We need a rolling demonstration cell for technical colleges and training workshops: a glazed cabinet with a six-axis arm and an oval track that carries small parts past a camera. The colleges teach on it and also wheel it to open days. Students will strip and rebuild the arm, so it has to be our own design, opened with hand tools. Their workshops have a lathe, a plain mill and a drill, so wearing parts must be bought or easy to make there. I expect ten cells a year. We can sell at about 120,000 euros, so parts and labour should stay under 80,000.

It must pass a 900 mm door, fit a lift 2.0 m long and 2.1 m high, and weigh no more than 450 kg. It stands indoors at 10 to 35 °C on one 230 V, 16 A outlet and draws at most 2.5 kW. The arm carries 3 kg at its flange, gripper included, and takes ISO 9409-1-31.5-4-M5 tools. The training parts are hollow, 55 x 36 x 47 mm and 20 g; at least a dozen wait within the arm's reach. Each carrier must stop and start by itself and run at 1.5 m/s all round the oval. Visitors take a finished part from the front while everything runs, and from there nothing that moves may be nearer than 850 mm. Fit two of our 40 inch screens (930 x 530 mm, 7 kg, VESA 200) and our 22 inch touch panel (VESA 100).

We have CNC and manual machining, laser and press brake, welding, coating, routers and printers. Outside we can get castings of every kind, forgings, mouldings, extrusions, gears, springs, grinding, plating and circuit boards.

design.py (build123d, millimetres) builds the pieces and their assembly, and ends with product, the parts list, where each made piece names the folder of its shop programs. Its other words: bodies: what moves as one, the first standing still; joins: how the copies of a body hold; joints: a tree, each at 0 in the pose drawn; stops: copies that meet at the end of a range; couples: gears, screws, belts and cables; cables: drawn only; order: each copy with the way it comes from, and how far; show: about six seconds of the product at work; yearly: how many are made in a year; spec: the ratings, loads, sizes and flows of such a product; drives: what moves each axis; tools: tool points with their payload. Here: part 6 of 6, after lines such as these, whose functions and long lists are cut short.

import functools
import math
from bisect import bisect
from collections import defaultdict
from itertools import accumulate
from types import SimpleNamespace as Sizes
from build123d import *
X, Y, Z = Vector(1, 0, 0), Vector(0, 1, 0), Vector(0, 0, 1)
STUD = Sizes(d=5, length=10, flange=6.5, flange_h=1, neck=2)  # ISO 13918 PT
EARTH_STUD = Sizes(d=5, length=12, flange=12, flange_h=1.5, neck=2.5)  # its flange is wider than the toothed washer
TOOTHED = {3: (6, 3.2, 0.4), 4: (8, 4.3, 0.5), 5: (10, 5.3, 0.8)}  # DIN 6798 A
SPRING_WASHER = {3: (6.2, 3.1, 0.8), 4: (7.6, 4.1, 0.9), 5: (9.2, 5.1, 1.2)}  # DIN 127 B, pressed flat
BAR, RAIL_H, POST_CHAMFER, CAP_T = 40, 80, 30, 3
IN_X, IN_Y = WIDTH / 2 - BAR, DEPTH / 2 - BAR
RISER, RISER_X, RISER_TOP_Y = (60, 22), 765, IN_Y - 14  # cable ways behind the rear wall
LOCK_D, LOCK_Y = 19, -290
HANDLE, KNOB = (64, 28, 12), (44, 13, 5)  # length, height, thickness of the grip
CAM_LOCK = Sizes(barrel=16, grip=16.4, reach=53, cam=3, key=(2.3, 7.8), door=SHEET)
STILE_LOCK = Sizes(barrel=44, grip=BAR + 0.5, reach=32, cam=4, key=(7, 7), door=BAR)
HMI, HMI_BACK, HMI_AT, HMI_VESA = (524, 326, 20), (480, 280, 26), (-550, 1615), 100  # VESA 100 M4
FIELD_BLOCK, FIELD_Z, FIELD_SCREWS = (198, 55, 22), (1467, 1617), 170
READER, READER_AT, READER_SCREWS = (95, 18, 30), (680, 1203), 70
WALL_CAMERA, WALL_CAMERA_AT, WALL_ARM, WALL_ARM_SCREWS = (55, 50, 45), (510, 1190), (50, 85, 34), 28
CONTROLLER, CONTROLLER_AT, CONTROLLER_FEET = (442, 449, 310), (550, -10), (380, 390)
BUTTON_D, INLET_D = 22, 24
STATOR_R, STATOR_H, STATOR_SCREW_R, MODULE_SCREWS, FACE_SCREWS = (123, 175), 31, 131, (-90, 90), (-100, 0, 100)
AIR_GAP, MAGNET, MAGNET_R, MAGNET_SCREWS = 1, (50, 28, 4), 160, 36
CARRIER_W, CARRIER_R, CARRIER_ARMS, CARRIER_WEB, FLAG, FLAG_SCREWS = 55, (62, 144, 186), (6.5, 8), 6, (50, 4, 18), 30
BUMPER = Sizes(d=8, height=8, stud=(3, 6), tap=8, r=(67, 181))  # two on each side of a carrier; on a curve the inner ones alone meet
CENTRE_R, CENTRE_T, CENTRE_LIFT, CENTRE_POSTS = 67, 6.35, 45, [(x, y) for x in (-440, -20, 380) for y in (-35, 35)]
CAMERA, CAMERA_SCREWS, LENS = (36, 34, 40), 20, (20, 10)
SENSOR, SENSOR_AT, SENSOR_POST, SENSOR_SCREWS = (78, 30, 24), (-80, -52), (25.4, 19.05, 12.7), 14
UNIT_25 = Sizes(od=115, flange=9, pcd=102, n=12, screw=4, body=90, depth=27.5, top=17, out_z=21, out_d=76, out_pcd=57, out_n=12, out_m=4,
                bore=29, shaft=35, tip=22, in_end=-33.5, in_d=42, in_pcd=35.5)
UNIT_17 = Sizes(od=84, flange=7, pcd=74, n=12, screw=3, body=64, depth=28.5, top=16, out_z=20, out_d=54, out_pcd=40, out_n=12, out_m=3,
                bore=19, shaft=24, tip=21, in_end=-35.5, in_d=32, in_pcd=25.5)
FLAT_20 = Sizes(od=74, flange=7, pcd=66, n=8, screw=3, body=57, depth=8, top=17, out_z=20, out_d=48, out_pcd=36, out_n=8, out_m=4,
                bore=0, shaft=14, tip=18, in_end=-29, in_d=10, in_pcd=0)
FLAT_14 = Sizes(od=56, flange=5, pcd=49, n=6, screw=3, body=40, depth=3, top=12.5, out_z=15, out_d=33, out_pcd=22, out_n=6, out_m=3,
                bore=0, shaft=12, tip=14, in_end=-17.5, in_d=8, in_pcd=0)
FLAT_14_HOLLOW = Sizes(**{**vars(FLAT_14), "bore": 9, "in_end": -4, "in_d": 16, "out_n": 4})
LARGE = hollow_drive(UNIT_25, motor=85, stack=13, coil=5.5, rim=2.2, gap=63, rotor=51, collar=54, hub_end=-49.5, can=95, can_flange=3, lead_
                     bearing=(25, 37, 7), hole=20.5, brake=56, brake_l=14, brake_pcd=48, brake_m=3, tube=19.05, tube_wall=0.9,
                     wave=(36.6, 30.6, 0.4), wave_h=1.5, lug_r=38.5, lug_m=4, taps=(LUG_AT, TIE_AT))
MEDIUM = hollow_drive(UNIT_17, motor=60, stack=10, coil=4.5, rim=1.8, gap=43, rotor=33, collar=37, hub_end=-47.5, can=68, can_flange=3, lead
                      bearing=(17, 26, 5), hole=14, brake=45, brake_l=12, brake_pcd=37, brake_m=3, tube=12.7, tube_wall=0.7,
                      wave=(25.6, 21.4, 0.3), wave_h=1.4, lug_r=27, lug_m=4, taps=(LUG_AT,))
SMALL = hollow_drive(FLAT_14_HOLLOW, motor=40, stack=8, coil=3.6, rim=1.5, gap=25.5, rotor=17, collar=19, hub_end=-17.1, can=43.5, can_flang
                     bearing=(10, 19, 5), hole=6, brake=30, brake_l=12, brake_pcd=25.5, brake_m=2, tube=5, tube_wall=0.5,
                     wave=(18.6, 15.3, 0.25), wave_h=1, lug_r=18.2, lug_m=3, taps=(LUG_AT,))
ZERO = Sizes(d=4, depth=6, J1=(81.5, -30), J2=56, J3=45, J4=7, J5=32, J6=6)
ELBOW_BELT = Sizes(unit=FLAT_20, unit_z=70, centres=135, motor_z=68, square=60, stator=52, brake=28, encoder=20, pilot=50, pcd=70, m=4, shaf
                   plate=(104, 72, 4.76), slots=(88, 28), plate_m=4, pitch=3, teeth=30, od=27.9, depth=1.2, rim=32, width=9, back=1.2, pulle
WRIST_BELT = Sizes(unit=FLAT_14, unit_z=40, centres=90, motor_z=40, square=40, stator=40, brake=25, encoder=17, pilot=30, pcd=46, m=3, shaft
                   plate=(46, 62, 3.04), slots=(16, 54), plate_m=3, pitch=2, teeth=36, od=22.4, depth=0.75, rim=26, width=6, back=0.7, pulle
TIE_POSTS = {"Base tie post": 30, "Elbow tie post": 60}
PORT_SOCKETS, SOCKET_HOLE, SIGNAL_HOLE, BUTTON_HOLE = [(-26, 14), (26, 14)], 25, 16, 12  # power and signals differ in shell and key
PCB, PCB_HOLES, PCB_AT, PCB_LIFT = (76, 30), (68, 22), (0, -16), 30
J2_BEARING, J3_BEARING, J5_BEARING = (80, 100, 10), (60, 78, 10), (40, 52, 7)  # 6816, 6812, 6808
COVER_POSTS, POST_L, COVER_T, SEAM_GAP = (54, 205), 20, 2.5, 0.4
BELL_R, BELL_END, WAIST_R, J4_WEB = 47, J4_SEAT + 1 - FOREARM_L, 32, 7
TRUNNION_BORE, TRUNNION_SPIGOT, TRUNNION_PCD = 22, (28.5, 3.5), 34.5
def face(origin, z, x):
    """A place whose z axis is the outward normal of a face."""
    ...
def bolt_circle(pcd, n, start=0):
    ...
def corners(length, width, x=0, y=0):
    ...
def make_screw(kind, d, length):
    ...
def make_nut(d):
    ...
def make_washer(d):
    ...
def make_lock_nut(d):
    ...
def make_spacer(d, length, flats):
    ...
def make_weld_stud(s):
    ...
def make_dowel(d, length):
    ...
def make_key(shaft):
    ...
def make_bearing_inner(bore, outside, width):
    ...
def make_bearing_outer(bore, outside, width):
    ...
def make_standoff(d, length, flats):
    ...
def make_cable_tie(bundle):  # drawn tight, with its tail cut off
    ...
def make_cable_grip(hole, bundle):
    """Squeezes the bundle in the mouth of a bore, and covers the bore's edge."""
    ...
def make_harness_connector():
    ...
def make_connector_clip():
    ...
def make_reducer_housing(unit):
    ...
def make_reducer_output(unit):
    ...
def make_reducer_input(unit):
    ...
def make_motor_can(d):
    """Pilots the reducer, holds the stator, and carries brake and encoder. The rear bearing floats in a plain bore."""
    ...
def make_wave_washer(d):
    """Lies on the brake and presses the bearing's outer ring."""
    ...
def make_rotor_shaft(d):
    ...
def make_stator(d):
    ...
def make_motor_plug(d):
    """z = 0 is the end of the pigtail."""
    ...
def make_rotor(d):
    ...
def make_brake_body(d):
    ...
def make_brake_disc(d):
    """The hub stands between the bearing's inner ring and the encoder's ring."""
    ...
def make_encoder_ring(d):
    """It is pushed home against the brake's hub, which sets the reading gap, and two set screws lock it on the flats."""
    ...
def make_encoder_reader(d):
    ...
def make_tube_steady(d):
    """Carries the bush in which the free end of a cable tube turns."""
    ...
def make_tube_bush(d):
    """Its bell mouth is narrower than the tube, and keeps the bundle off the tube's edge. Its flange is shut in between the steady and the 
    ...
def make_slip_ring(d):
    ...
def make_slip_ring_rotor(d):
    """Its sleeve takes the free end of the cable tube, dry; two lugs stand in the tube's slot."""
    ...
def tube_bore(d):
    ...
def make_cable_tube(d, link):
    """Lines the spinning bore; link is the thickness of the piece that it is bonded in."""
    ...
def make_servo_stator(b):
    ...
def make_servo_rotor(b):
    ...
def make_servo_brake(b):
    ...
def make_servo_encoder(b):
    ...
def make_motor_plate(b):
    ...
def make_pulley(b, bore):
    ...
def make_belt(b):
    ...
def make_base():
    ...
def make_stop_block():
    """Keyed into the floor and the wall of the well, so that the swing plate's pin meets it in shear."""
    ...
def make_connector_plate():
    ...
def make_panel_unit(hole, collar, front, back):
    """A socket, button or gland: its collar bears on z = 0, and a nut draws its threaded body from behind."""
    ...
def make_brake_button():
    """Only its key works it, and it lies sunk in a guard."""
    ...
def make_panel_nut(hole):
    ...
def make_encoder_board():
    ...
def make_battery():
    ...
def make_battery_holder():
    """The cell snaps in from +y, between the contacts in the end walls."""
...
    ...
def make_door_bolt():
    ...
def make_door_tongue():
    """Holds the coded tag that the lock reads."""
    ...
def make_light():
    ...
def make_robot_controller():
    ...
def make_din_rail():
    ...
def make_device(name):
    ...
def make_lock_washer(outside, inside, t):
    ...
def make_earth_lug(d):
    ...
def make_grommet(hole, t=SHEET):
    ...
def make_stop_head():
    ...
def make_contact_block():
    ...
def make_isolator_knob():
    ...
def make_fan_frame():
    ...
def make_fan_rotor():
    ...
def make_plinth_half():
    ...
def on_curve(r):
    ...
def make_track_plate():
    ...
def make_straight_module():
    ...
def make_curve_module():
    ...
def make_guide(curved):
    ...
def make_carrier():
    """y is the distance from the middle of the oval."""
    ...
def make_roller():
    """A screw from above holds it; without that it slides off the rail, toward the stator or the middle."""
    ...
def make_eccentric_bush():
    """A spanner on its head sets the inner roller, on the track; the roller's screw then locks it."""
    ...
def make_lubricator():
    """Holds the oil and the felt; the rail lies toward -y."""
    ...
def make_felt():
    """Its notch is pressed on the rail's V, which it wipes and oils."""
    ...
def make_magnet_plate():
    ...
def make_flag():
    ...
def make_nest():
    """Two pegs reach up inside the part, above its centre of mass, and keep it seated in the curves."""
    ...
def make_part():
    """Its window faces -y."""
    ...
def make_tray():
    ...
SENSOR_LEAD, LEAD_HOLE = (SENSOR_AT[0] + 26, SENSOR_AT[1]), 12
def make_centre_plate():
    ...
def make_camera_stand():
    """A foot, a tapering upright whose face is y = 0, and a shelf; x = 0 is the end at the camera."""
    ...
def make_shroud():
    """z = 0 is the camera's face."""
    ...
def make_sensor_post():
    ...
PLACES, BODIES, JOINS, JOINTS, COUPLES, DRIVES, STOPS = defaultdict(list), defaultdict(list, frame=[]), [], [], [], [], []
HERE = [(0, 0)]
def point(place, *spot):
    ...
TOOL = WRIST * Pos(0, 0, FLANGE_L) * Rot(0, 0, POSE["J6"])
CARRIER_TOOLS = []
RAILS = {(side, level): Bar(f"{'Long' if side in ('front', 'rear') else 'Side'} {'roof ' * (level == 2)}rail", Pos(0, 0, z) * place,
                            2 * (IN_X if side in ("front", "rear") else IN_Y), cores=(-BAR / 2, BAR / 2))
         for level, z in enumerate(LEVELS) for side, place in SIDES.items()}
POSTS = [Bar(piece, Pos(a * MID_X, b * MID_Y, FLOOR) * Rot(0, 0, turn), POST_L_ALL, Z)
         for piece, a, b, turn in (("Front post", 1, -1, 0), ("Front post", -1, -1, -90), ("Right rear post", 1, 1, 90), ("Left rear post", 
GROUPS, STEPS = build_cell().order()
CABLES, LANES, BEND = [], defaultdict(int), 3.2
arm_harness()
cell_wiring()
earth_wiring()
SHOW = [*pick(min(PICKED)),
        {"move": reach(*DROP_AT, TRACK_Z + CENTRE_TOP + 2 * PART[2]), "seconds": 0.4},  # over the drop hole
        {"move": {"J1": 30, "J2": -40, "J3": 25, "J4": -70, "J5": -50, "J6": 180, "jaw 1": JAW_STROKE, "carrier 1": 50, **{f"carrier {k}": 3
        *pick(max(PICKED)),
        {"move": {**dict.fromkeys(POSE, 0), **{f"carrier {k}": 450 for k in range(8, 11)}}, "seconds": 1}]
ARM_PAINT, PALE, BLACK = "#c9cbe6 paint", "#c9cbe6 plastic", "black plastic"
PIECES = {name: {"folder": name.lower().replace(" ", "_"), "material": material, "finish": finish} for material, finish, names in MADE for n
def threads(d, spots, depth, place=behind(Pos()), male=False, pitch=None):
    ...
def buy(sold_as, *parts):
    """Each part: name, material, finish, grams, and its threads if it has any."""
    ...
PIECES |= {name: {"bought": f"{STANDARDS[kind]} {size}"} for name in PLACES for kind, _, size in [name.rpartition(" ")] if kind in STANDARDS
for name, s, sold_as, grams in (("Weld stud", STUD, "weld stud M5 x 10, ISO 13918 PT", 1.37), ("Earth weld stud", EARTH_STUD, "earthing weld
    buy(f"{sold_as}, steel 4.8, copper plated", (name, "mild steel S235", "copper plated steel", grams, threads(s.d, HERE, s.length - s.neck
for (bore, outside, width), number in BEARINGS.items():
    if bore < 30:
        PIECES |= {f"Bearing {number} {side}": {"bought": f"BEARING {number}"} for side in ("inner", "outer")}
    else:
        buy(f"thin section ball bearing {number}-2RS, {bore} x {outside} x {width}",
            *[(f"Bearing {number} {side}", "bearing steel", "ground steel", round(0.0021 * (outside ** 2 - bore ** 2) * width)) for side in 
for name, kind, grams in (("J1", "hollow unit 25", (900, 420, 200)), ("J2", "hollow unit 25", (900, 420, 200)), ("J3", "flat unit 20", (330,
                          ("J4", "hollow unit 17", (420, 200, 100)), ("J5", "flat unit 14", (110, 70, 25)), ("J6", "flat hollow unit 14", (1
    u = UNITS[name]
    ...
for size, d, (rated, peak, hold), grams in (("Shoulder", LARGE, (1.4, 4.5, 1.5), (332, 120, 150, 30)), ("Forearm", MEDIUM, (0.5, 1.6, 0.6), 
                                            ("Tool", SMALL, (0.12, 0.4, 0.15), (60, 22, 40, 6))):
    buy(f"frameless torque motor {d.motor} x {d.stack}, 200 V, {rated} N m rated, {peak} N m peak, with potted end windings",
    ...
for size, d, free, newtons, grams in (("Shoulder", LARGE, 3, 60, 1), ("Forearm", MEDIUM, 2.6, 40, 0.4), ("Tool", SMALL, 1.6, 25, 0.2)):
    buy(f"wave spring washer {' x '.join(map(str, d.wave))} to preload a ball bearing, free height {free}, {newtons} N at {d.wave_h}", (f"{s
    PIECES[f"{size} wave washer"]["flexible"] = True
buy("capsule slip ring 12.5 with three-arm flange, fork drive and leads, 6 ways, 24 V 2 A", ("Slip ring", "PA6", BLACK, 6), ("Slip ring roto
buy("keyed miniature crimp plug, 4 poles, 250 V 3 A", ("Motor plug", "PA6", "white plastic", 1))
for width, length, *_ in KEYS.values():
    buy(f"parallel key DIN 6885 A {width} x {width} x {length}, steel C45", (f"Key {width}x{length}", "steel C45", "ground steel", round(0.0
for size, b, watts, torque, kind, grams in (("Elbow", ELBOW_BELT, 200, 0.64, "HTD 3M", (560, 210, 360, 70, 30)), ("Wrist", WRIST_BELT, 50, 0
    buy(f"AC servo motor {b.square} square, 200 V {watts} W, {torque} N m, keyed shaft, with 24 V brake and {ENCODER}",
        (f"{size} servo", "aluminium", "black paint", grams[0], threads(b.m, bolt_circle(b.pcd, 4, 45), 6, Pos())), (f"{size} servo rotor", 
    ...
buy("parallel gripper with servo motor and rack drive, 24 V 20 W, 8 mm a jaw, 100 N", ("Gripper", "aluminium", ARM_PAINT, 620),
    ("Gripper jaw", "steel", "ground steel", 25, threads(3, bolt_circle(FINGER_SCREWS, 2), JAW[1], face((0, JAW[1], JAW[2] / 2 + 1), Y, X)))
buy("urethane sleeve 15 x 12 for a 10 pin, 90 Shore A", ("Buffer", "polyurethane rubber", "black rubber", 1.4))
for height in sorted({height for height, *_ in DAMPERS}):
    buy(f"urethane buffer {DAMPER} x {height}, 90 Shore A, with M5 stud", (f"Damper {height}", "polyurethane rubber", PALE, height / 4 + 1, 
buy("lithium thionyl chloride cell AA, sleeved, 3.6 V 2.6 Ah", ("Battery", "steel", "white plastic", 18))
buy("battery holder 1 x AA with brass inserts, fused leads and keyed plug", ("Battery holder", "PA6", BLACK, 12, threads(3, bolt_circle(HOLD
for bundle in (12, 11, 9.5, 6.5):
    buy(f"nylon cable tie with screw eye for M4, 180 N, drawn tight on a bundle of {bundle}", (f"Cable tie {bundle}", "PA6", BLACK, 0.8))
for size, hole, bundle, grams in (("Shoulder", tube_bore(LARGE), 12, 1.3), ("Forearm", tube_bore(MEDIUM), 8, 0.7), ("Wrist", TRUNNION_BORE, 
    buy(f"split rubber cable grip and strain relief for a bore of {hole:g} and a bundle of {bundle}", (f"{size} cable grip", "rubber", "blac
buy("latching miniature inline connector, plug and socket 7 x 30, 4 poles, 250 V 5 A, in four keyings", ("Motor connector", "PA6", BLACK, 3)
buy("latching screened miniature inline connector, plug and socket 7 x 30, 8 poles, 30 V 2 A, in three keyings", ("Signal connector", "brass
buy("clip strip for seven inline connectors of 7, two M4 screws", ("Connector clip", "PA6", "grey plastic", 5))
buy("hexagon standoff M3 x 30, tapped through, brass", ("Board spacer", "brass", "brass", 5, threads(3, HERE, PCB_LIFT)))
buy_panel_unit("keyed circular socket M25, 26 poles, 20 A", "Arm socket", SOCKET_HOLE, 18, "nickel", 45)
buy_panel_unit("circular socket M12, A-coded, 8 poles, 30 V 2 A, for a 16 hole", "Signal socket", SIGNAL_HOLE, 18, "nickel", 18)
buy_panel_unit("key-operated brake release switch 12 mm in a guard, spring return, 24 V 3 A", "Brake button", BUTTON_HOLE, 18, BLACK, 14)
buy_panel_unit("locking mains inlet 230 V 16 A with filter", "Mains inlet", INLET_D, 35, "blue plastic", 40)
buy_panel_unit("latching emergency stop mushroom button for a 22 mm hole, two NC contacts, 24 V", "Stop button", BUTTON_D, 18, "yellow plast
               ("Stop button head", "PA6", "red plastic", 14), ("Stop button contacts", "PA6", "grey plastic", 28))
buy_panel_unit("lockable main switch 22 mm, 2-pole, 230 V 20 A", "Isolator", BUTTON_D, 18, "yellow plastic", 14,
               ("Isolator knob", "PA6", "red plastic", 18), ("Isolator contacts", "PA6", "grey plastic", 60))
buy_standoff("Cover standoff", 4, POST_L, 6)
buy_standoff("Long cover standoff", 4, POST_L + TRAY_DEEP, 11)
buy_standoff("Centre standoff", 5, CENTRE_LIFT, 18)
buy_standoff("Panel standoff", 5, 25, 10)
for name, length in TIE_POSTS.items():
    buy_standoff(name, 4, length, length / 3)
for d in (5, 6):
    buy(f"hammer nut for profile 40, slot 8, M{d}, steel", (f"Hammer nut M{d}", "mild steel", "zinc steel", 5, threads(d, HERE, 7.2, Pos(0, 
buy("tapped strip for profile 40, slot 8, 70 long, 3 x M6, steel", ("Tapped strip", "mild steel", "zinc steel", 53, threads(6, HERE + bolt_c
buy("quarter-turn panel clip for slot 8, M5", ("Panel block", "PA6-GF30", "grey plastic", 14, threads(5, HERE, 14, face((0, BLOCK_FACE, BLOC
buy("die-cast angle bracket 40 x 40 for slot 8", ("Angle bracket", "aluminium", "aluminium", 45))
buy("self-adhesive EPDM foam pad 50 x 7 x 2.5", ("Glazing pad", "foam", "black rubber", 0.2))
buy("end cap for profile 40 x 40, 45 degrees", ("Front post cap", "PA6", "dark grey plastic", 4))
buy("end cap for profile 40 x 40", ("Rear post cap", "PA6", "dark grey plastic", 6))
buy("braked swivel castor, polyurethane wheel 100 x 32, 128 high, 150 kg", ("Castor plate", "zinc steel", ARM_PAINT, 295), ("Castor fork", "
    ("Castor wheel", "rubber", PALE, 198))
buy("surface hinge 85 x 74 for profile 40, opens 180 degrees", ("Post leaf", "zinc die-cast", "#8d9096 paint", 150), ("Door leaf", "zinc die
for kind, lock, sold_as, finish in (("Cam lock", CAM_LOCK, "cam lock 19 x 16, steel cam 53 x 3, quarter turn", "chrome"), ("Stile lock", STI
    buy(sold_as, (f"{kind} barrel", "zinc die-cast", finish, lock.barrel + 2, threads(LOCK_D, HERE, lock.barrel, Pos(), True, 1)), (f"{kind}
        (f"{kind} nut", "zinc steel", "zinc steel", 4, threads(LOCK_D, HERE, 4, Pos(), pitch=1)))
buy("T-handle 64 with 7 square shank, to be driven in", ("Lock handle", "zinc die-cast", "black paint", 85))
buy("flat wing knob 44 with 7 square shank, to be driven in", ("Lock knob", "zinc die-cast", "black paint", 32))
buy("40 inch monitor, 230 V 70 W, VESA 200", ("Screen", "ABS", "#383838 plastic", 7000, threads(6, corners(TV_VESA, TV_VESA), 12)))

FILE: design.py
buy("22 inch touch panel, 24 V 40 W, VESA 100", ("Touch panel", "aluminium", "aluminium", 5200, threads(4, corners(HMI_VESA, HMI_VESA), 10)), ("Touch glass", "glass", "#1c1e20 plastic", 1100),
    ("Glass tape", "foam", "black rubber", 6))
for d, wire, grams in ((3, 0.5, (0.06, 0.4, 0.14)), (4, 1, (0.14, 1, 0.23)), (5, 2.5, (0.4, 2, 0.4))):
    buy(f"serrated lock washer M{d} for the earth stud, DIN 6798 A", (f"Earth washer M{d}", "spring steel", "zinc steel", grams[0]))
    buy(f"crimped ring lug M{d} for the earth wire, {wire} mm2", (f"Earth lug M{d}", "copper", "tin", grams[1]))
    buy(f"spring lock washer M{d}, DIN 127 B", (f"Spring washer M{d}", "spring steel", "zinc steel", grams[2]))
buy("rubber grommet for a 12 hole, bore 6", ("Grommet", "rubber", "black rubber", 1))
buy("rubber grommet for a 12 hole in 6.35 plate, bore 6", ("Plate grommet", "rubber", "black rubber", 1))
buy("rubber grommet for a 22 hole, bore 16", ("Riser grommet", "rubber", "black rubber", 2))
buy("rubber grommet for a slot 127 x 40", ("Slot trim", "rubber", "black rubber", 17))
buy("rubber edge trim for an 18 edge, 95 long", ("Riser trim", "rubber", "black rubber", 6))
buy("field block, 12 M12 sockets, 24 V", ("Field block", "PBT", "#d5d7de plastic", 420, threads(4, bolt_circle(FIELD_SCREWS, 2), 10)))
buy("code reader, 24 V 3 W", ("Code reader", "aluminium", "#c4c6d4 paint", 110, threads(4, bolt_circle(READER_SCREWS, 2), 10)))
buy("vision camera with lens, 24 V 4 W", ("Track camera", "aluminium", "#5b8db4 paint", 95, threads(3, bolt_circle(CAMERA_SCREWS, 2), 7)))
buy("vision camera with lens and light, 24 V 8 W", ("Wall camera", "aluminium", "#4f93c4 paint", 220, threads(3, bolt_circle(CAMERA_SCREWS, 2), 7)))
buy("laser part sensor, 24 V 2 W", ("Part sensor", "aluminium", "#3c3c3c paint", 120, threads(3, bolt_circle(SENSOR_SCREWS, 2), 8)))
buy("two-channel guard lock with bistable solenoid bolt, coded tag reader, door stop and escape release, 24 V, holds 1500 N (ISO 14119)",
    ("Door switch", "PBT", "dark grey plastic", 330), ("Door switch bolt", "stainless steel", "stainless steel", 15))
buy("coded tongue for the guard lock", ("Door tongue", "zinc die-cast", "dark grey paint", 60))
buy("LED light bar 700, 24 V 12 W", ("Light", "aluminium", "white plastic", 380))
buy("compact six-axis robot controller, 230 V 1000 W, six servo drives, with safe stop 1, a safe enabling contact for brake release, "
    "and safe monitoring of standstill, speed, axis ranges and zones for the whole arm: lower arm, elbow, wrist and tool (PL d)",
    ("Robot controller", "steel", "#b9bcc0 paint", 26000, threads(6, corners(*CONTROLLER_FEET), 12)))
buy("mounting rail TH 35-7.5, 620 long", ("Mounting rail", "zinc steel", "zinc steel", 210))
for name, sold_as, finish, grams in (
        ("Breaker", "circuit breaker with 30 mA residual-current trip, 2-pole, 230 V 16 A", "white plastic", 200), ("Terminal block", "terminal block with fuses, 230 V 24 A", "grey plastic", 150),
        ("Supply 24 V", "power supply 230 V to 24 V 10 A with fused outputs", "aluminium", 1000), ("Supply 48 V", "power supply 230 V to 48 V 20 A", "aluminium", 2400),
        ("Contactor", "safety contactor 48 V 25 A, coil 24 V", "dark grey plastic", 480), ("Network switch", "network switch, 8 ports with PoE, 24 V 30 W", "dark grey plastic", 300),
        ("Earth terminals", "earth terminal block, 12 ways", "green plastic", 110),
        ("Control computer", "industrial PC with PLC and track control, 24 V 30 W", "light grey plastic", 1100), ("Safety controller", "two-channel safety controller, 24 V 6 W", "yellow plastic", 350)):
    buy(f"{sold_as}, with rail clip", (name, "PC", finish, grams))
buy("axial fan 120 x 120 x 25, 24 V 4 W, 135 m3/h", ("Fan", "PBT", BLACK, 101), ("Fan rotor", "PBT", "dark grey plastic", 70))
buy("linear motor stator module, straight 250, 48 V, with drive and position sensors on 24 V",
    ("Straight module", "aluminium", "#55555a paint", 2000, threads(5, [(x, -STATOR_SCREW_R) for x in MODULE_SCREWS], 12), threads(4, [(x, 0) for x in FACE_SCREWS], 10, face((0, STATOR_R[1], STATOR_H / 2), Y, X))))
buy("linear motor stator module, 180 degree curve, 48 V, with drive and position sensors on 24 V",
    ("Curved module", "aluminium", "#d6d6d8 paint", 4000, threads(5, on_curve(STATOR_SCREW_R), 12)))
buy("hardened V guide rail, straight 749.6, with dowel hole and slot", ("Straight guide", "bearing steel", "ground steel", 1260))
buy("hardened V guide rail, 180 degree curve R92 with eased lead-ins for three-roller carriers, with dowel hole and slot", ("Curved guide", "bearing steel", "ground steel", 610))
for name, kind in (("Guide roller", "fixed"), ("Eccentric roller", "adjustable")):
    buy(f"V guide roller 22, sealed, {kind}, on a post tapped M5", (name, "bearing steel", "ground steel", 26, threads(5, HERE, 10, Pos())))
buy("eccentric bush 8 with hexagon head, throw 0.5, for an M5 screw", ("Eccentric bush", "steel", "blackened steel", 3))
buy("rail lubricator with oil store and sprung felt wiper for a V guide, M3", ("Lubricator", "POM", BLACK, 3, threads(3, HERE, 7, Pos())), ("Lubricator felt", "felt", "grey felt", 0.3))
buy("linear motor magnet plate 50 x 28", ("Magnet plate", "steel with magnets", "nickel", 42, threads(3, bolt_circle(MAGNET_SCREWS, 2), MAGNET[2])))
buy(f"urethane buffer {BUMPER.d} x {BUMPER.height}, 60 Shore A, with M3 stud", ("Carrier bumper", "polyurethane rubber", "black rubber", 0.9, threads(BUMPER.stud[0], HERE, BUMPER.stud[1], Pos(), True)))
buy("position flag for linear motor carrier", ("Position flag", "brass", "brass", 12, threads(3, bolt_circle(FLAG_SCREWS, 2), FLAG[1])))


def copies(name, piece):
    return [place * piece for place in PLACES[name]]


if __name__ == "__main__":
    assembly = Compound(children=[
        *copies("Long rail", make_rail(2 * IN_X)),  # Long rail
        *copies("Side rail", make_rail(2 * IN_Y)),  # Side rail
        *copies("Long roof rail", make_rail(2 * IN_X, roof=True)),  # Long roof rail
        *copies("Side roof rail", make_rail(2 * IN_Y, roof=True)),  # Side roof rail
        *copies("Front post", make_post(POST_CHAMFER)),  # Front post
        *copies("Right rear post", make_post(0, RIGHT_HINGES)),  # Right rear post
        *copies("Left rear post", make_post(0, LEFT_HINGES)),  # Left rear post
        *copies("Tapped strip", make_tapped_strip()),  # Tapped strip
        *copies("Floor plate", make_floor_plate()),  # Floor plate
        *copies("Castor plate", make_castor_plate()),  # Castor plate
        *copies("Castor fork", make_castor_fork()),  # Castor fork
        *copies("Castor wheel", make_castor_wheel()),  # Castor wheel
        *copies("Earth washer M3", make_lock_washer(*TOOTHED[3])),  # Earth washer M3
        *copies("Earth washer M4", make_lock_washer(*TOOTHED[4])),  # Earth washer M4
        *copies("Earth washer M5", make_lock_washer(*TOOTHED[5])),  # Earth washer M5
        *copies("Earth lug M3", make_earth_lug(3)),  # Earth lug M3
        *copies("Earth lug M4", make_earth_lug(4)),  # Earth lug M4
        *copies("Earth lug M5", make_earth_lug(5)),  # Earth lug M5
        *copies("Spring washer M3", make_lock_washer(*SPRING_WASHER[3])),  # Spring washer M3
        *copies("Spring washer M4", make_lock_washer(*SPRING_WASHER[4])),  # Spring washer M4

        *copies("Spring washer M5", make_lock_washer(*SPRING_WASHER[5])),  # Spring washer M5
        *copies("Robot controller", make_robot_controller()),  # Robot controller
        *copies("Backplate", make_backplate()),  # Backplate
        *copies("Mounting rail", make_din_rail()),  # Mounting rail
        *copies("Breaker", make_device("Breaker")),  # Breaker
        *copies("Terminal block", make_device("Terminal block")),  # Terminal block
        *copies("Supply 24 V", make_device("Supply 24 V")),  # Supply 24 V
        *copies("Supply 48 V", make_device("Supply 48 V")),  # Supply 48 V
        *copies("Contactor", make_device("Contactor")),  # Contactor
        *copies("Earth terminals", make_device("Earth terminals")),  # Earth terminals
        *copies("Network switch", make_device("Network switch")),  # Network switch
        *copies("Control computer", make_device("Control computer")),  # Control computer
        *copies("Safety controller", make_device("Safety controller")),  # Safety controller
        *copies("Screen strap", make_screen_strap()),  # Screen strap
        *copies("Screen", make_screen()),  # Screen
        *copies("Deck bearer", make_deck_bearer()),  # Deck bearer
        *copies("Deck", make_deck()),  # Deck
        *copies("Slot trim", make_slot_trim()),  # Slot trim
        *copies("Duct", make_duct()),  # Duct
        *copies("Duct flange", make_duct_flange()),  # Duct flange
        *copies("Track plate", make_track_plate()),  # Track plate
        *copies("Drop tube", make_drop_tube()),  # Drop tube
        *copies("Plinth half", make_plinth_half()),  # Plinth half
        *copies("Straight guide", make_guide(curved=False)),  # Straight guide
        *copies("Straight module", make_straight_module()),  # Straight module
        *copies("Curved guide", make_guide(curved=True)),  # Curved guide
        *copies("Curved module", make_curve_module()),  # Curved module
        *copies("Carrier", make_carrier()),  # Carrier
        *copies("Position flag", make_flag()),  # Position flag
        *copies("Magnet plate", make_magnet_plate()),  # Magnet plate
        *copies("Carrier bumper", make_damper(BUMPER.height, BUMPER.d, BUMPER.stud)),  # Carrier bumper
        *copies("Nest", make_nest()),  # Nest
        *copies("Guide roller", make_roller()),  # Guide roller
        *copies("Eccentric roller", make_roller()),  # Eccentric roller
        *copies("Eccentric bush", make_eccentric_bush()),  # Eccentric bush
        *copies("Lubricator", make_lubricator()),  # Lubricator
        *copies("Lubricator felt", make_felt()),  # Lubricator felt
        *copies("Part", make_part()),  # Part
        *copies("Centre standoff", make_standoff(5, CENTRE_LIFT, 8)),  # Centre standoff
        *copies("Centre plate", make_centre_plate()),  # Centre plate
        *copies("Sensor post", make_sensor_post()),  # Sensor post
        *copies("Part sensor", make_sensor()),  # Part sensor
        *copies("Camera stand", make_camera_stand()),  # Camera stand
        *copies("Track camera", make_camera(CAMERA)),  # Track camera
        *copies("Shroud", make_shroud()),  # Shroud
        *copies("Tray", make_tray()),  # Tray
        *copies("Base", make_base()),  # Base
        *copies("Stop block", make_stop_block()),  # Stop block
        *copies("Buffer", make_buffer()),  # Buffer
        *copies("J1 reducer housing", make_reducer_housing(UNIT_25)),  # J1 reducer housing
        *copies("J1 reducer output", make_reducer_output(UNIT_25)),  # J1 reducer output
        *copies("J1 reducer input", make_reducer_input(UNIT_25)),  # J1 reducer input
        *copies("Shoulder rotor shaft", make_rotor_shaft(LARGE)),  # Shoulder rotor shaft
        *copies("Shoulder rotor", make_rotor(LARGE)),  # Shoulder rotor
        *copies("Shoulder motor can", make_motor_can(LARGE)),  # Shoulder motor can
        *copies("Shoulder stator", make_stator(LARGE)),  # Shoulder stator
        *copies("Bearing 6805 outer", make_bearing_outer(*LARGE.bearing)),  # Bearing 6805 outer
        *copies("Bearing 6805 inner", make_bearing_inner(*LARGE.bearing)),  # Bearing 6805 inner
        *copies("Shoulder wave washer", make_wave_washer(LARGE)),  # Shoulder wave washer
        *copies("Shoulder brake", make_brake_body(LARGE)),  # Shoulder brake
        *copies("Shoulder brake disc", make_brake_disc(LARGE)),  # Shoulder brake disc
        *copies("Shoulder encoder ring", make_encoder_ring(LARGE)),  # Shoulder encoder ring
        *copies("Shoulder encoder", make_encoder_reader(LARGE)),  # Shoulder encoder
        *copies("Shoulder tube steady", make_tube_steady(LARGE)),  # Shoulder tube steady
        *copies("Shoulder tube bush", make_tube_bush(LARGE)),  # Shoulder tube bush
        *copies("Swing plate", make_swing_plate()),  # Swing plate
        *copies("Shoulder cable tube", make_cable_tube(LARGE, SWING_WEB)),  # Shoulder cable tube
        *copies("Shoulder cable grip", make_cable_grip(tube_bore(LARGE), 12)),  # Shoulder cable grip
        *copies("Turret", make_turret()),  # Turret
        *copies("J2 reducer housing", make_reducer_housing(UNIT_25)),  # J2 reducer housing
        *copies("J2 reducer output", make_reducer_output(UNIT_25)),  # J2 reducer output
        *copies("J2 reducer input", make_reducer_input(UNIT_25)),  # J2 reducer input
        *copies("Bearing 6816 outer", make_bearing_outer(*J2_BEARING)),  # Bearing 6816 outer
        *copies("Bearing 6816 inner", make_bearing_inner(*J2_BEARING)),  # Bearing 6816 inner
        *copies("Shoulder bearing clamp", make_bearing_clamp(J2_BEARING, ZERO.J2)),  # Shoulder bearing clamp
        *copies("Lower arm", make_lower_arm()),  # Lower arm
        *copies("J3 reducer housing", make_reducer_housing(FLAT_20)),  # J3 reducer housing
        *copies("J3 reducer output", make_reducer_output(FLAT_20)),  # J3 reducer output
        *copies("J3 reducer input", make_reducer_input(FLAT_20)),  # J3 reducer input
        *copies("Elbow servo", make_servo_stator(ELBOW_BELT)),  # Elbow servo
        *copies("Elbow servo rotor", make_servo_rotor(ELBOW_BELT)),  # Elbow servo rotor
        *copies("Elbow servo brake", make_servo_brake(ELBOW_BELT)),  # Elbow servo brake
        *copies("Elbow servo encoder", make_servo_encoder(ELBOW_BELT)),  # Elbow servo encoder
        *copies("Elbow motor plate", make_motor_plate(ELBOW_BELT)),  # Elbow motor plate
        *copies("Elbow motor pulley", make_pulley(ELBOW_BELT, ELBOW_BELT.shaft)),  # Elbow motor pulley
        *copies("Elbow reducer pulley", make_pulley(ELBOW_BELT, ELBOW_BELT.unit.in_d)),  # Elbow reducer pulley
        *copies("Elbow belt", make_belt(ELBOW_BELT)),  # Elbow belt
        *copies("Elbow housing", make_elbow_housing()),  # Elbow housing
        *copies("Bearing 6812 outer", make_bearing_outer(*J3_BEARING)),  # Bearing 6812 outer
        *copies("Bearing 6812 inner", make_bearing_inner(*J3_BEARING)),  # Bearing 6812 inner
        *copies("Elbow bearing clamp", make_bearing_clamp(J3_BEARING, ZERO.J3)),  # Elbow bearing clamp
        *copies("Side plate", make_side_plate()),  # Side plate
        *copies("Shoulder trunnion", make_arm_trunnion("Shoulder")),  # Shoulder trunnion
        *copies("Elbow trunnion", make_arm_trunnion("Elbow")),  # Elbow trunnion
        *copies("Damper 20", make_damper(20)),  # Damper 20
        *copies("Damper 25", make_damper(25)),  # Damper 25
        *copies("Cable tie 12", make_cable_tie(12)),  # Cable tie 12
        *copies("Cable tie 11", make_cable_tie(11)),  # Cable tie 11
        *copies("Cable tie 9.5", make_cable_tie(9.5)),  # Cable tie 9.5
        *copies("Cable tie 6.5", make_cable_tie(6.5)),  # Cable tie 6.5
        *copies("Base tie post", make_standoff(4, TIE_POSTS["Base tie post"], 7)),  # Base tie post
        *copies("Elbow tie post", make_standoff(4, TIE_POSTS["Elbow tie post"], 7)),  # Elbow tie post
        *copies("Connector clip", make_connector_clip()),  # Connector clip
        *copies("Motor connector", make_harness_connector()),  # Motor connector
        *copies("Signal connector", make_harness_connector()),  # Signal connector
        *copies("J4 reducer housing", make_reducer_housing(UNIT_17)),  # J4 reducer housing
        *copies("J4 reducer output", make_reducer_output(UNIT_17)),  # J4 reducer output
        *copies("J4 reducer input", make_reducer_input(UNIT_17)),  # J4 reducer input
        *copies("Forearm rotor shaft", make_rotor_shaft(MEDIUM)),  # Forearm rotor shaft
        *copies("Forearm rotor", make_rotor(MEDIUM)),  # Forearm rotor
        *copies("Forearm motor can", make_motor_can(MEDIUM)),  # Forearm motor can
        *copies("Forearm stator", make_stator(MEDIUM)),  # Forearm stator
        *copies("Bearing 6803 outer", make_bearing_outer(*MEDIUM.bearing)),  # Bearing 6803 outer
        *copies("Bearing 6803 inner", make_bearing_inner(*MEDIUM.bearing)),  # Bearing 6803 inner
        *copies("Forearm wave washer", make_wave_washer(MEDIUM)),  # Forearm wave washer
        *copies("Forearm brake", make_brake_body(MEDIUM)),  # Forearm brake
        *copies("Forearm brake disc", make_brake_disc(MEDIUM)),  # Forearm brake disc
        *copies("Forearm encoder ring", make_encoder_ring(MEDIUM)),  # Forearm encoder ring
        *copies("Forearm encoder", make_encoder_reader(MEDIUM)),  # Forearm encoder
        *copies("Forearm tube steady", make_tube_steady(MEDIUM)),  # Forearm tube steady
        *copies("Forearm tube bush", make_tube_bush(MEDIUM)),  # Forearm tube bush
        *copies("Forearm", make_forearm()),  # Forearm
        *copies("Forearm cable tube", make_cable_tube(MEDIUM, J4_WEB)),  # Forearm cable tube
        *copies("Forearm cable grip", make_cable_grip(tube_bore(MEDIUM), 8)),  # Forearm cable grip
        *copies("Bay plug", make_bay_plug()),  # Bay plug
        *copies("J5 reducer housing", make_reducer_housing(FLAT_14)),  # J5 reducer housing
        *copies("J5 reducer output", make_reducer_output(FLAT_14)),  # J5 reducer output
        *copies("J5 reducer input", make_reducer_input(FLAT_14)),  # J5 reducer input
        *copies("Tilt housing", make_tilt_housing()),  # Tilt housing
        *copies("Bearing 6808 outer", make_bearing_outer(*J5_BEARING)),  # Bearing 6808 outer
        *copies("Bearing 6808 inner", make_bearing_inner(*J5_BEARING)),  # Bearing 6808 inner
        *copies("Trunnion", make_trunnion()),  # Trunnion
        *copies("Wrist cable grip", make_cable_grip(TRUNNION_BORE, 6.5)),  # Wrist cable grip
        *copies("Wrist servo", make_servo_stator(WRIST_BELT)),  # Wrist servo
        *copies("Wrist servo rotor", make_servo_rotor(WRIST_BELT)),  # Wrist servo rotor
        *copies("Wrist servo brake", make_servo_brake(WRIST_BELT)),  # Wrist servo brake
        *copies("Wrist servo encoder", make_servo_encoder(WRIST_BELT)),  # Wrist servo encoder
        *copies("Wrist motor plate", make_motor_plate(WRIST_BELT)),  # Wrist motor plate
        *copies("Wrist motor pulley", make_pulley(WRIST_BELT, WRIST_BELT.shaft)),  # Wrist motor pulley
        *copies("Wrist reducer pulley", make_pulley(WRIST_BELT, WRIST_BELT.unit.in_d)),  # Wrist reducer pulley
        *copies("Wrist belt", make_belt(WRIST_BELT)),  # Wrist belt
        *copies("J6 reducer housing", make_reducer_housing(FLAT_14_HOLLOW)),  # J6 reducer housing
        *copies("J6 reducer output", make_reducer_output(FLAT_14_HOLLOW)),  # J6 reducer output
        *copies("J6 reducer input", make_reducer_input(FLAT_14_HOLLOW)),  # J6 reducer input
        *copies("Tool rotor shaft", make_rotor_shaft(SMALL)),  # Tool rotor shaft
        *copies("Tool rotor", make_rotor(SMALL)),  # Tool rotor
        *copies("Tool motor can", make_motor_can(SMALL)),  # Tool motor can
        *copies("Tool stator", make_stator(SMALL)),  # Tool stator
        *copies("Bearing 6800 outer", make_bearing_outer(*SMALL.bearing)),  # Bearing 6800 outer
        *copies("Bearing 6800 inner", make_bearing_inner(*SMALL.bearing)),  # Bearing 6800 inner
        *copies("Tool wave washer", make_wave_washer(SMALL)),  # Tool wave washer
        *copies("Tool brake", make_brake_body(SMALL)),  # Tool brake
        *copies("Tool brake disc", make_brake_disc(SMALL)),  # Tool brake disc
        *copies("Tool encoder ring", make_encoder_ring(SMALL)),  # Tool encoder ring
        *copies("Tool encoder", make_encoder_reader(SMALL)),  # Tool encoder
        *copies("Slip ring", make_slip_ring(SMALL)),  # Slip ring
        *copies("Slip ring rotor", make_slip_ring_rotor(SMALL)),  # Slip ring rotor
        *copies("Motor plug", make_motor_plug(SMALL)),  # Motor plug
        *copies("Tool flange", make_tool_flange()),  # Tool flange
        *copies("Tool cable tube", make_cable_tube(SMALL, TOOL_WEB - 3)),  # Tool cable tube
        *copies("Gripper adapter", make_gripper_adapter()),  # Gripper adapter
        *copies("Gripper", make_gripper_body()),  # Gripper
        *copies("Gripper jaw", make_gripper_jaw()),  # Gripper jaw
        *copies("Finger", make_finger()),  # Finger
        *copies("Tail cap", make_tail_cap()),  # Tail cap
        *copies("Wrist cover", make_wrist_cover()),  # Wrist cover
        *copies("Elbow cover", make_elbow_cover()),  # Elbow cover
        *copies("Cover standoff", make_standoff(4, POST_L, 7)),  # Cover standoff
        *copies("Arm cover", make_arm_cover()),  # Arm cover
        *copies("Long cover standoff", make_standoff(4, POST_L + TRAY_DEEP, 7)),  # Long cover standoff
        *copies("Connector plate", make_connector_plate()),  # Connector plate
        *copies("Arm socket", make_panel_unit(SOCKET_HOLE, 30, 16, 18)),  # Arm socket
        *copies("Arm socket nut", make_panel_nut(SOCKET_HOLE)),  # Arm socket nut
        *copies("Signal socket", make_panel_unit(SIGNAL_HOLE, 20, 16, 18)),  # Signal socket
        *copies("Signal socket nut", make_panel_nut(SIGNAL_HOLE)),  # Signal socket nut
        *copies("Brake button", make_brake_button()),  # Brake button
        *copies("Brake button nut", make_panel_nut(BUTTON_HOLE)),  # Brake button nut
        *copies("Battery holder", make_battery_holder()),  # Battery holder
        *copies("Board spacer", make_spacer(3, PCB_LIFT, 5.5)),  # Board spacer
        *copies("Encoder board", make_encoder_board()),  # Encoder board
        *copies("Battery", make_battery()),  # Battery
        *copies("Chute", make_chute()),  # Chute
        *copies("Chute lid", make_chute_lid()),  # Chute lid
        *copies("Chute cheek", make_chute_cheek()),  # Chute cheek
        *copies("Rear wall", make_rear_wall()),  # Rear wall
        *copies("Grommet", make_grommet(12)),  # Grommet
        *copies("Plate grommet", make_grommet(LEAD_HOLE, CENTRE_T)),  # Plate grommet
        *copies("Riser grommet", make_grommet(RISER[1])),  # Riser grommet
        *copies("Riser trim", make_riser_trim()),  # Riser trim
        *copies("Field block", make_field_block()),  # Field block
        *copies("Code reader", make_reader()),  # Code reader
        *copies("Camera arm", make_camera_arm()),  # Camera arm
        *copies("Wall camera", make_camera(WALL_CAMERA)),  # Wall camera
        *copies("Front pane", make_front_pane()),  # Front pane
        *copies("Glazing pad", make_glazing_pad()),  # Glazing pad
        *copies("Roof bar", make_roof_bar()),  # Roof bar
        *copies("Roof panel", make_roof_panel()),  # Roof panel
        *copies("Angle bracket", make_angle_bracket()),  # Angle bracket
        *copies("Door switch", make_door_switch()),  # Door switch
        *copies("Door switch bolt", make_door_bolt()),  # Door switch bolt
        *copies("Light", make_light()),  # Light
        *copies("Panel bracket", make_panel_bracket()),  # Panel bracket
        *copies("Front post cap", make_post_cap(POST_CHAMFER)),  # Front post cap
        *copies("Rear post cap", make_post_cap()),  # Rear post cap
        *copies("Touch panel", make_touch_panel()),  # Touch panel
        *copies("Glass tape", make_glass_tape()),  # Glass tape
        *copies("Touch glass", make_touch_glass()),  # Touch glass
        *copies("Door pane", make_door_pane()),  # Door pane
        *copies("Door rail", make_door_rail()),  # Door rail
        *copies("Door head rail", make_door_rail(head=True)),  # Door head rail
        *copies("Door tongue", make_door_tongue()),  # Door tongue
        *copies("Hinge stile", make_stile(hinged=True)),  # Hinge stile
        *copies("Lock stile", make_stile(hinged=False)),  # Lock stile
        *copies("Door leaf", make_hinge_leaf(-1)),  # Door leaf
        *copies("Post leaf", make_hinge_leaf(1)),  # Post leaf
        *copies("Stile lock barrel", make_lock_barrel(STILE_LOCK)),  # Stile lock barrel
        *copies("Stile lock nut", make_panel_nut(LOCK_D)),  # Stile lock nut
        *copies("Stile lock plug", make_lock_plug(STILE_LOCK)),  # Stile lock plug
        *copies("Lock handle", make_lock_handle(*HANDLE)),  # Lock handle
        *copies("Lock knob", make_lock_handle(*KNOB)),  # Lock knob
        *copies("Panel block", make_panel_block()),  # Panel block
        *copies("Louvred door", make_louvred_door()),  # Louvred door
        *copies("Weld stud", make_weld_stud(STUD)),  # Weld stud
        *copies("Earth weld stud", make_weld_stud(EARTH_STUD)),  # Earth weld stud
        *copies("Cam lock barrel", make_lock_barrel(CAM_LOCK)),  # Cam lock barrel
        *copies("Cam lock nut", make_panel_nut(LOCK_D)),  # Cam lock nut
        *copies("Cam lock plug", make_lock_plug(CAM_LOCK)),  # Cam lock plug
        *copies("Front panel", make_front_panel()),  # Front panel
        *copies("Fan panel", make_fan_panel()),  # Fan panel
        *copies("Stop button", make_panel_unit(BUTTON_D, 29.5, 11, 18)),  # Stop button
        *copies("Stop button head", make_stop_head()),  # Stop button head
        *copies("Stop button nut", make_panel_nut(BUTTON_D)),  # Stop button nut
        *copies("Stop button contacts", make_contact_block()),  # Stop button contacts
        *copies("Fan", make_fan_frame()),  # Fan
        *copies("Fan rotor", make_fan_rotor()),  # Fan rotor
        *copies("Panel standoff", make_standoff(5, 25, 8)),  # Panel standoff
        *copies("Lower rear panel", make_lower_rear_panel()),  # Lower rear panel
        *copies("Service door", make_service_door()),  # Service door
        *copies("Isolator", make_panel_unit(BUTTON_D, 29.5, 11, 18)),  # Isolator
        *copies("Isolator knob", make_isolator_knob()),  # Isolator knob
        *copies("Isolator nut", make_panel_nut(BUTTON_D)),  # Isolator nut
        *copies("Isolator contacts", make_contact_block()),  # Isolator contacts
        *copies("Mains inlet", make_panel_unit(INLET_D, 31, 8, 35)),  # Mains inlet
        *copies("Mains inlet nut", make_panel_nut(INLET_D)),  # Mains inlet nut
        *copies("Upper rear panel", make_upper_rear_panel()),  # Upper rear panel
        *copies("Button screw M3x6", make_screw("Button screw", 3, 6)),  # Button screw M3x6
        *copies("Button screw M3x8", make_screw("Button screw", 3, 8)),  # Button screw M3x8
        *copies("Button screw M3x12", make_screw("Button screw", 3, 12)),  # Button screw M3x12
        *copies("Button screw M4x8", make_screw("Button screw", 4, 8)),  # Button screw M4x8
        *copies("Button screw M4x10", make_screw("Button screw", 4, 10)),  # Button screw M4x10
        *copies("Button screw M4x35", make_screw("Button screw", 4, 35)),  # Button screw M4x35
        *copies("Button screw M5x10", make_screw("Button screw", 5, 10)),  # Button screw M5x10
        *copies("Button screw M5x12", make_screw("Button screw", 5, 12)),  # Button screw M5x12
        *copies("Button screw M5x16", make_screw("Button screw", 5, 16)),  # Button screw M5x16
        *copies("Button screw M6x10", make_screw("Button screw", 6, 10)),  # Button screw M6x10
        *copies("Button screw M8x20", make_screw("Button screw", 8, 20)),  # Button screw M8x20
        *copies("Dowel 3x8", make_dowel(3, 8)),  # Dowel 3x8
        *copies("Dowel 4x10", make_dowel(4, 10)),  # Dowel 4x10
        *copies("Dowel 4x16", make_dowel(4, 16)),  # Dowel 4x16
        *copies("Dowel 5x12", make_dowel(5, 12)),  # Dowel 5x12
        *copies("Dowel 6x16", make_dowel(6, 16)),  # Dowel 6x16
        *copies("Dowel 6x20", make_dowel(6, 20)),  # Dowel 6x20
        *copies("Dowel 10x24", make_dowel(10, 24)),  # Dowel 10x24
        *copies("Hammer nut M5", make_hammer_nut(5)),  # Hammer nut M5
        *copies("Hammer nut M6", make_hammer_nut(6)),  # Hammer nut M6
        *copies("Key 2x10", make_key(8)),  # Key 2x10
        *copies("Key 3x16", make_key(10)),  # Key 3x16
        *copies("Key 4x16", make_key(11)),  # Key 4x16
        *copies("Lock nut M4", make_lock_nut(4)),  # Lock nut M4
        *copies("Lock nut M5", make_lock_nut(5)),  # Lock nut M5
        *copies("Lock nut M6", make_lock_nut(6)),  # Lock nut M6
        *copies("Lock nut M8", make_lock_nut(8)),  # Lock nut M8
        *copies("Nut M4", make_nut(4)),  # Nut M4
        *copies("Nut M5", make_nut(5)),  # Nut M5
        *copies("Screw M2x30", make_screw("Screw", 2, 30)),  # Screw M2x30
        *copies("Screw M3x8", make_screw("Screw", 3, 8)),  # Screw M3x8
        *copies("Screw M3x10", make_screw("Screw", 3, 10)),  # Screw M3x10
        *copies("Screw M3x12", make_screw("Screw", 3, 12)),  # Screw M3x12
        *copies("Screw M3x14", make_screw("Screw", 3, 14)),  # Screw M3x14
        *copies("Screw M3x16", make_screw("Screw", 3, 16)),  # Screw M3x16
        *copies("Screw M3x20", make_screw("Screw", 3, 20)),  # Screw M3x20
        *copies("Screw M3x25", make_screw("Screw", 3, 25)),  # Screw M3x25
        *copies("Screw M3x30", make_screw("Screw", 3, 30)),  # Screw M3x30
        *copies("Screw M4x8", make_screw("Screw", 4, 8)),  # Screw M4x8
        *copies("Screw M4x10", make_screw("Screw", 4, 10)),  # Screw M4x10
        *copies("Screw M4x12", make_screw("Screw", 4, 12)),  # Screw M4x12
        *copies("Screw M4x14", make_screw("Screw", 4, 14)),  # Screw M4x14
        *copies("Screw M4x16", make_screw("Screw", 4, 16)),  # Screw M4x16
        *copies("Screw M4x18", make_screw("Screw", 4, 18)),  # Screw M4x18
        *copies("Screw M4x20", make_screw("Screw", 4, 20)),  # Screw M4x20
        *copies("Screw M4x25", make_screw("Screw", 4, 25)),  # Screw M4x25
        *copies("Screw M5x10", make_screw("Screw", 5, 10)),  # Screw M5x10
        *copies("Screw M5x12", make_screw("Screw", 5, 12)),  # Screw M5x12
        *copies("Screw M5x14", make_screw("Screw", 5, 14)),  # Screw M5x14
        *copies("Screw M5x18", make_screw("Screw", 5, 18)),  # Screw M5x18
        *copies("Screw M5x20", make_screw("Screw", 5, 20)),  # Screw M5x20
        *copies("Screw M5x25", make_screw("Screw", 5, 25)),  # Screw M5x25
        *copies("Screw M6x8", make_screw("Screw", 6, 8)),  # Screw M6x8
        *copies("Screw M6x10", make_screw("Screw", 6, 10)),  # Screw M6x10
        *copies("Screw M6x12", make_screw("Screw", 6, 12)),  # Screw M6x12
        *copies("Screw M6x14", make_screw("Screw", 6, 14)),  # Screw M6x14
        *copies("Screw M6x16", make_screw("Screw", 6, 16)),  # Screw M6x16
        *copies("Screw M6x20", make_screw("Screw", 6, 20)),  # Screw M6x20
        *copies("Screw M8x20", make_screw("Screw", 8, 20)),  # Screw M8x20
        *copies("Screw M8x30", make_screw("Screw", 8, 30)),  # Screw M8x30
        *copies("Set screw M2x4", make_screw("Set screw", 2, 4)),  # Set screw M2x4
        *copies("Set screw M3x4", make_screw("Set screw", 3, 4)),  # Set screw M3x4
        *copies("Set screw M4x4", make_screw("Set screw", 4, 4)),  # Set screw M4x4
        *copies("Set screw M6x10", make_screw("Set screw", 6, 10)),  # Set screw M6x10
        *copies("Sunk screw M3x10", make_screw("Sunk screw", 3, 10)),  # Sunk screw M3x10
        *copies("Sunk screw M3x14", make_screw("Sunk screw", 3, 14)),  # Sunk screw M3x14
        *copies("Sunk screw M4x8", make_screw("Sunk screw", 4, 8)),  # Sunk screw M4x8
        *copies("Sunk screw M4x14", make_screw("Sunk screw", 4, 14)),  # Sunk screw M4x14
        *copies("Sunk screw M5x14", make_screw("Sunk screw", 5, 14)),  # Sunk screw M5x14
        *copies("Sunk screw M5x16", make_screw("Sunk screw", 5, 16)),  # Sunk screw M5x16
        *copies("Sunk screw M5x20", make_screw("Sunk screw", 5, 20)),  # Sunk screw M5x20
        *copies("Sunk screw M6x16", make_screw("Sunk screw", 6, 16)),  # Sunk screw M6x16
        *copies("Sunk screw M6x18", make_screw("Sunk screw", 6, 18)),  # Sunk screw M6x18
        *copies("Washer M4", make_washer(4)),  # Washer M4
        *copies("Washer M5", make_washer(5)),  # Washer M5
        *copies("Washer M8", make_washer(8)),  # Washer M8
    ])

product = {
    "name": "Mobile demonstration cell with six-axis arm and oval carrier track",
    "yearly": 10,

    "pieces": PIECES,
    "bodies": dict(BODIES),
    "joins": JOINS,
    "joints": JOINTS,
    "stops": STOPS,
    "couples": COUPLES,
    "drives": DRIVES,
    # 3 kg is the rating at the flange, and includes the hand of 1 kg; J5 bears 1.5 kg at the finger tips, and a part weighs 0.02 kg.
    "tools": [{"on": "Tool flange-1", "at": point(TOOL), "payload_kg": 3}, *CARRIER_TOOLS],
    # 230 V 16 A: inlet, main switch, breaker, then the fused terminals. They feed the robot controller (5 A), both supplies (1.2 A and 5 A) and both screens (0.3 A each).
    # Earth: from the inlet straight to the earth terminals, and from those to backplate, floor plate, deck, rear wall, each outer panel, both sheet doors
    #   and the bolt on the arm's base. The power socket's earth pole is bolted to the connector plate; each motor lead's earth core to its can or link, on bare metal. No bearing is in that path.
    # The arm's power socket (M25), 23 of 26 poles: 18 phases, earth, the brake pair and the enabling pair.
    #   Its signal socket (M12), 8 poles: 24 V and the bus pair for the board, 24 V and a bus pair for the gripper. Neither plug enters the other's socket.
    # 200 V, from the robot controller's six drives: J1 and J2 (2.7 A, 8 A peak; 4 x 0.5 mm2), J3 (1.6 A, 5 A) and J4 (1 A, 3 A; 4 x 0.25), J5 and J6 (0.6 A, 2 A; 4 x 0.14).
    #   A motor's lead holds only its three phases and earth, in thin-wall FEP. All that goes beyond J2 passes a keyed connector in the lower arm.
    # The screened bus cable runs from the encoder board to all six encoders and brakes, with seven cores:
    #   5 V 0.6 A from the board, and its return; the RS-485 pair; 3.6 V 0.12 mA from the battery, which keeps the turn counts for two years;
    #   and the brake pair (24 V, 0.15 to 0.35 A each, 1.6 A in all, from the controller's brake output).
    # Release by hand: 24 V from the board's 2 A fuse, through the controller's safe enabling contact and then the guarded key switch on the base.
    #   The contact closes only in service mode, at standstill and with the drives off, and opens at every stop; the controller checks the brake line for a stuck switch.
    # The gripper has 24 V 1 A and its commands by the tool lead, through the slip ring behind J6.
    # 48 V 20 A, from its supply through both contactors in series: the coils of the track's modules, which pass it on at their joints and are run by the control computer's bus cable.
    # 24 V 10 A, from its supply, not switched: the modules' drives and position sensors (2 A), control computer, safety controller with both guard locks, network switch, light and both fans;
    #   through the computer the touch panel and the field blocks, and by the switch's PoE both cameras, the code reader and the part sensor.
    # Stop: the buttons on the left and the rear panel and both guard locks reach the safety controller in two channels. Arm and carriers first brake under power (stop 1, 0.5 s);
    #   then it drops both contactors and the robot controller's drive power, and the brakes close. Only after that does it draw the doors' bolts, which stay as they are if the mains fail.
    # Safe zone, monitored in two channels: envelopes round lower arm, elbow, wrist and hand stay 40 inside the panes, doors, rear wall and roof, whatever the joints' ranges allow.
    #   The hand also stays above the centre plate, so that its fingers never dip into the drop hole.
    #   The controller adds the stopping distance at the present speed, and starts stop 1 before an envelope can get there. At its work the arm stays 60 clear.
    "cables": CABLES,
    "order": GROUPS + STEPS,
    "show": SHOW,
    "spec": {"grams": 400000,
             "volts": 230, "watts": 2500},
}
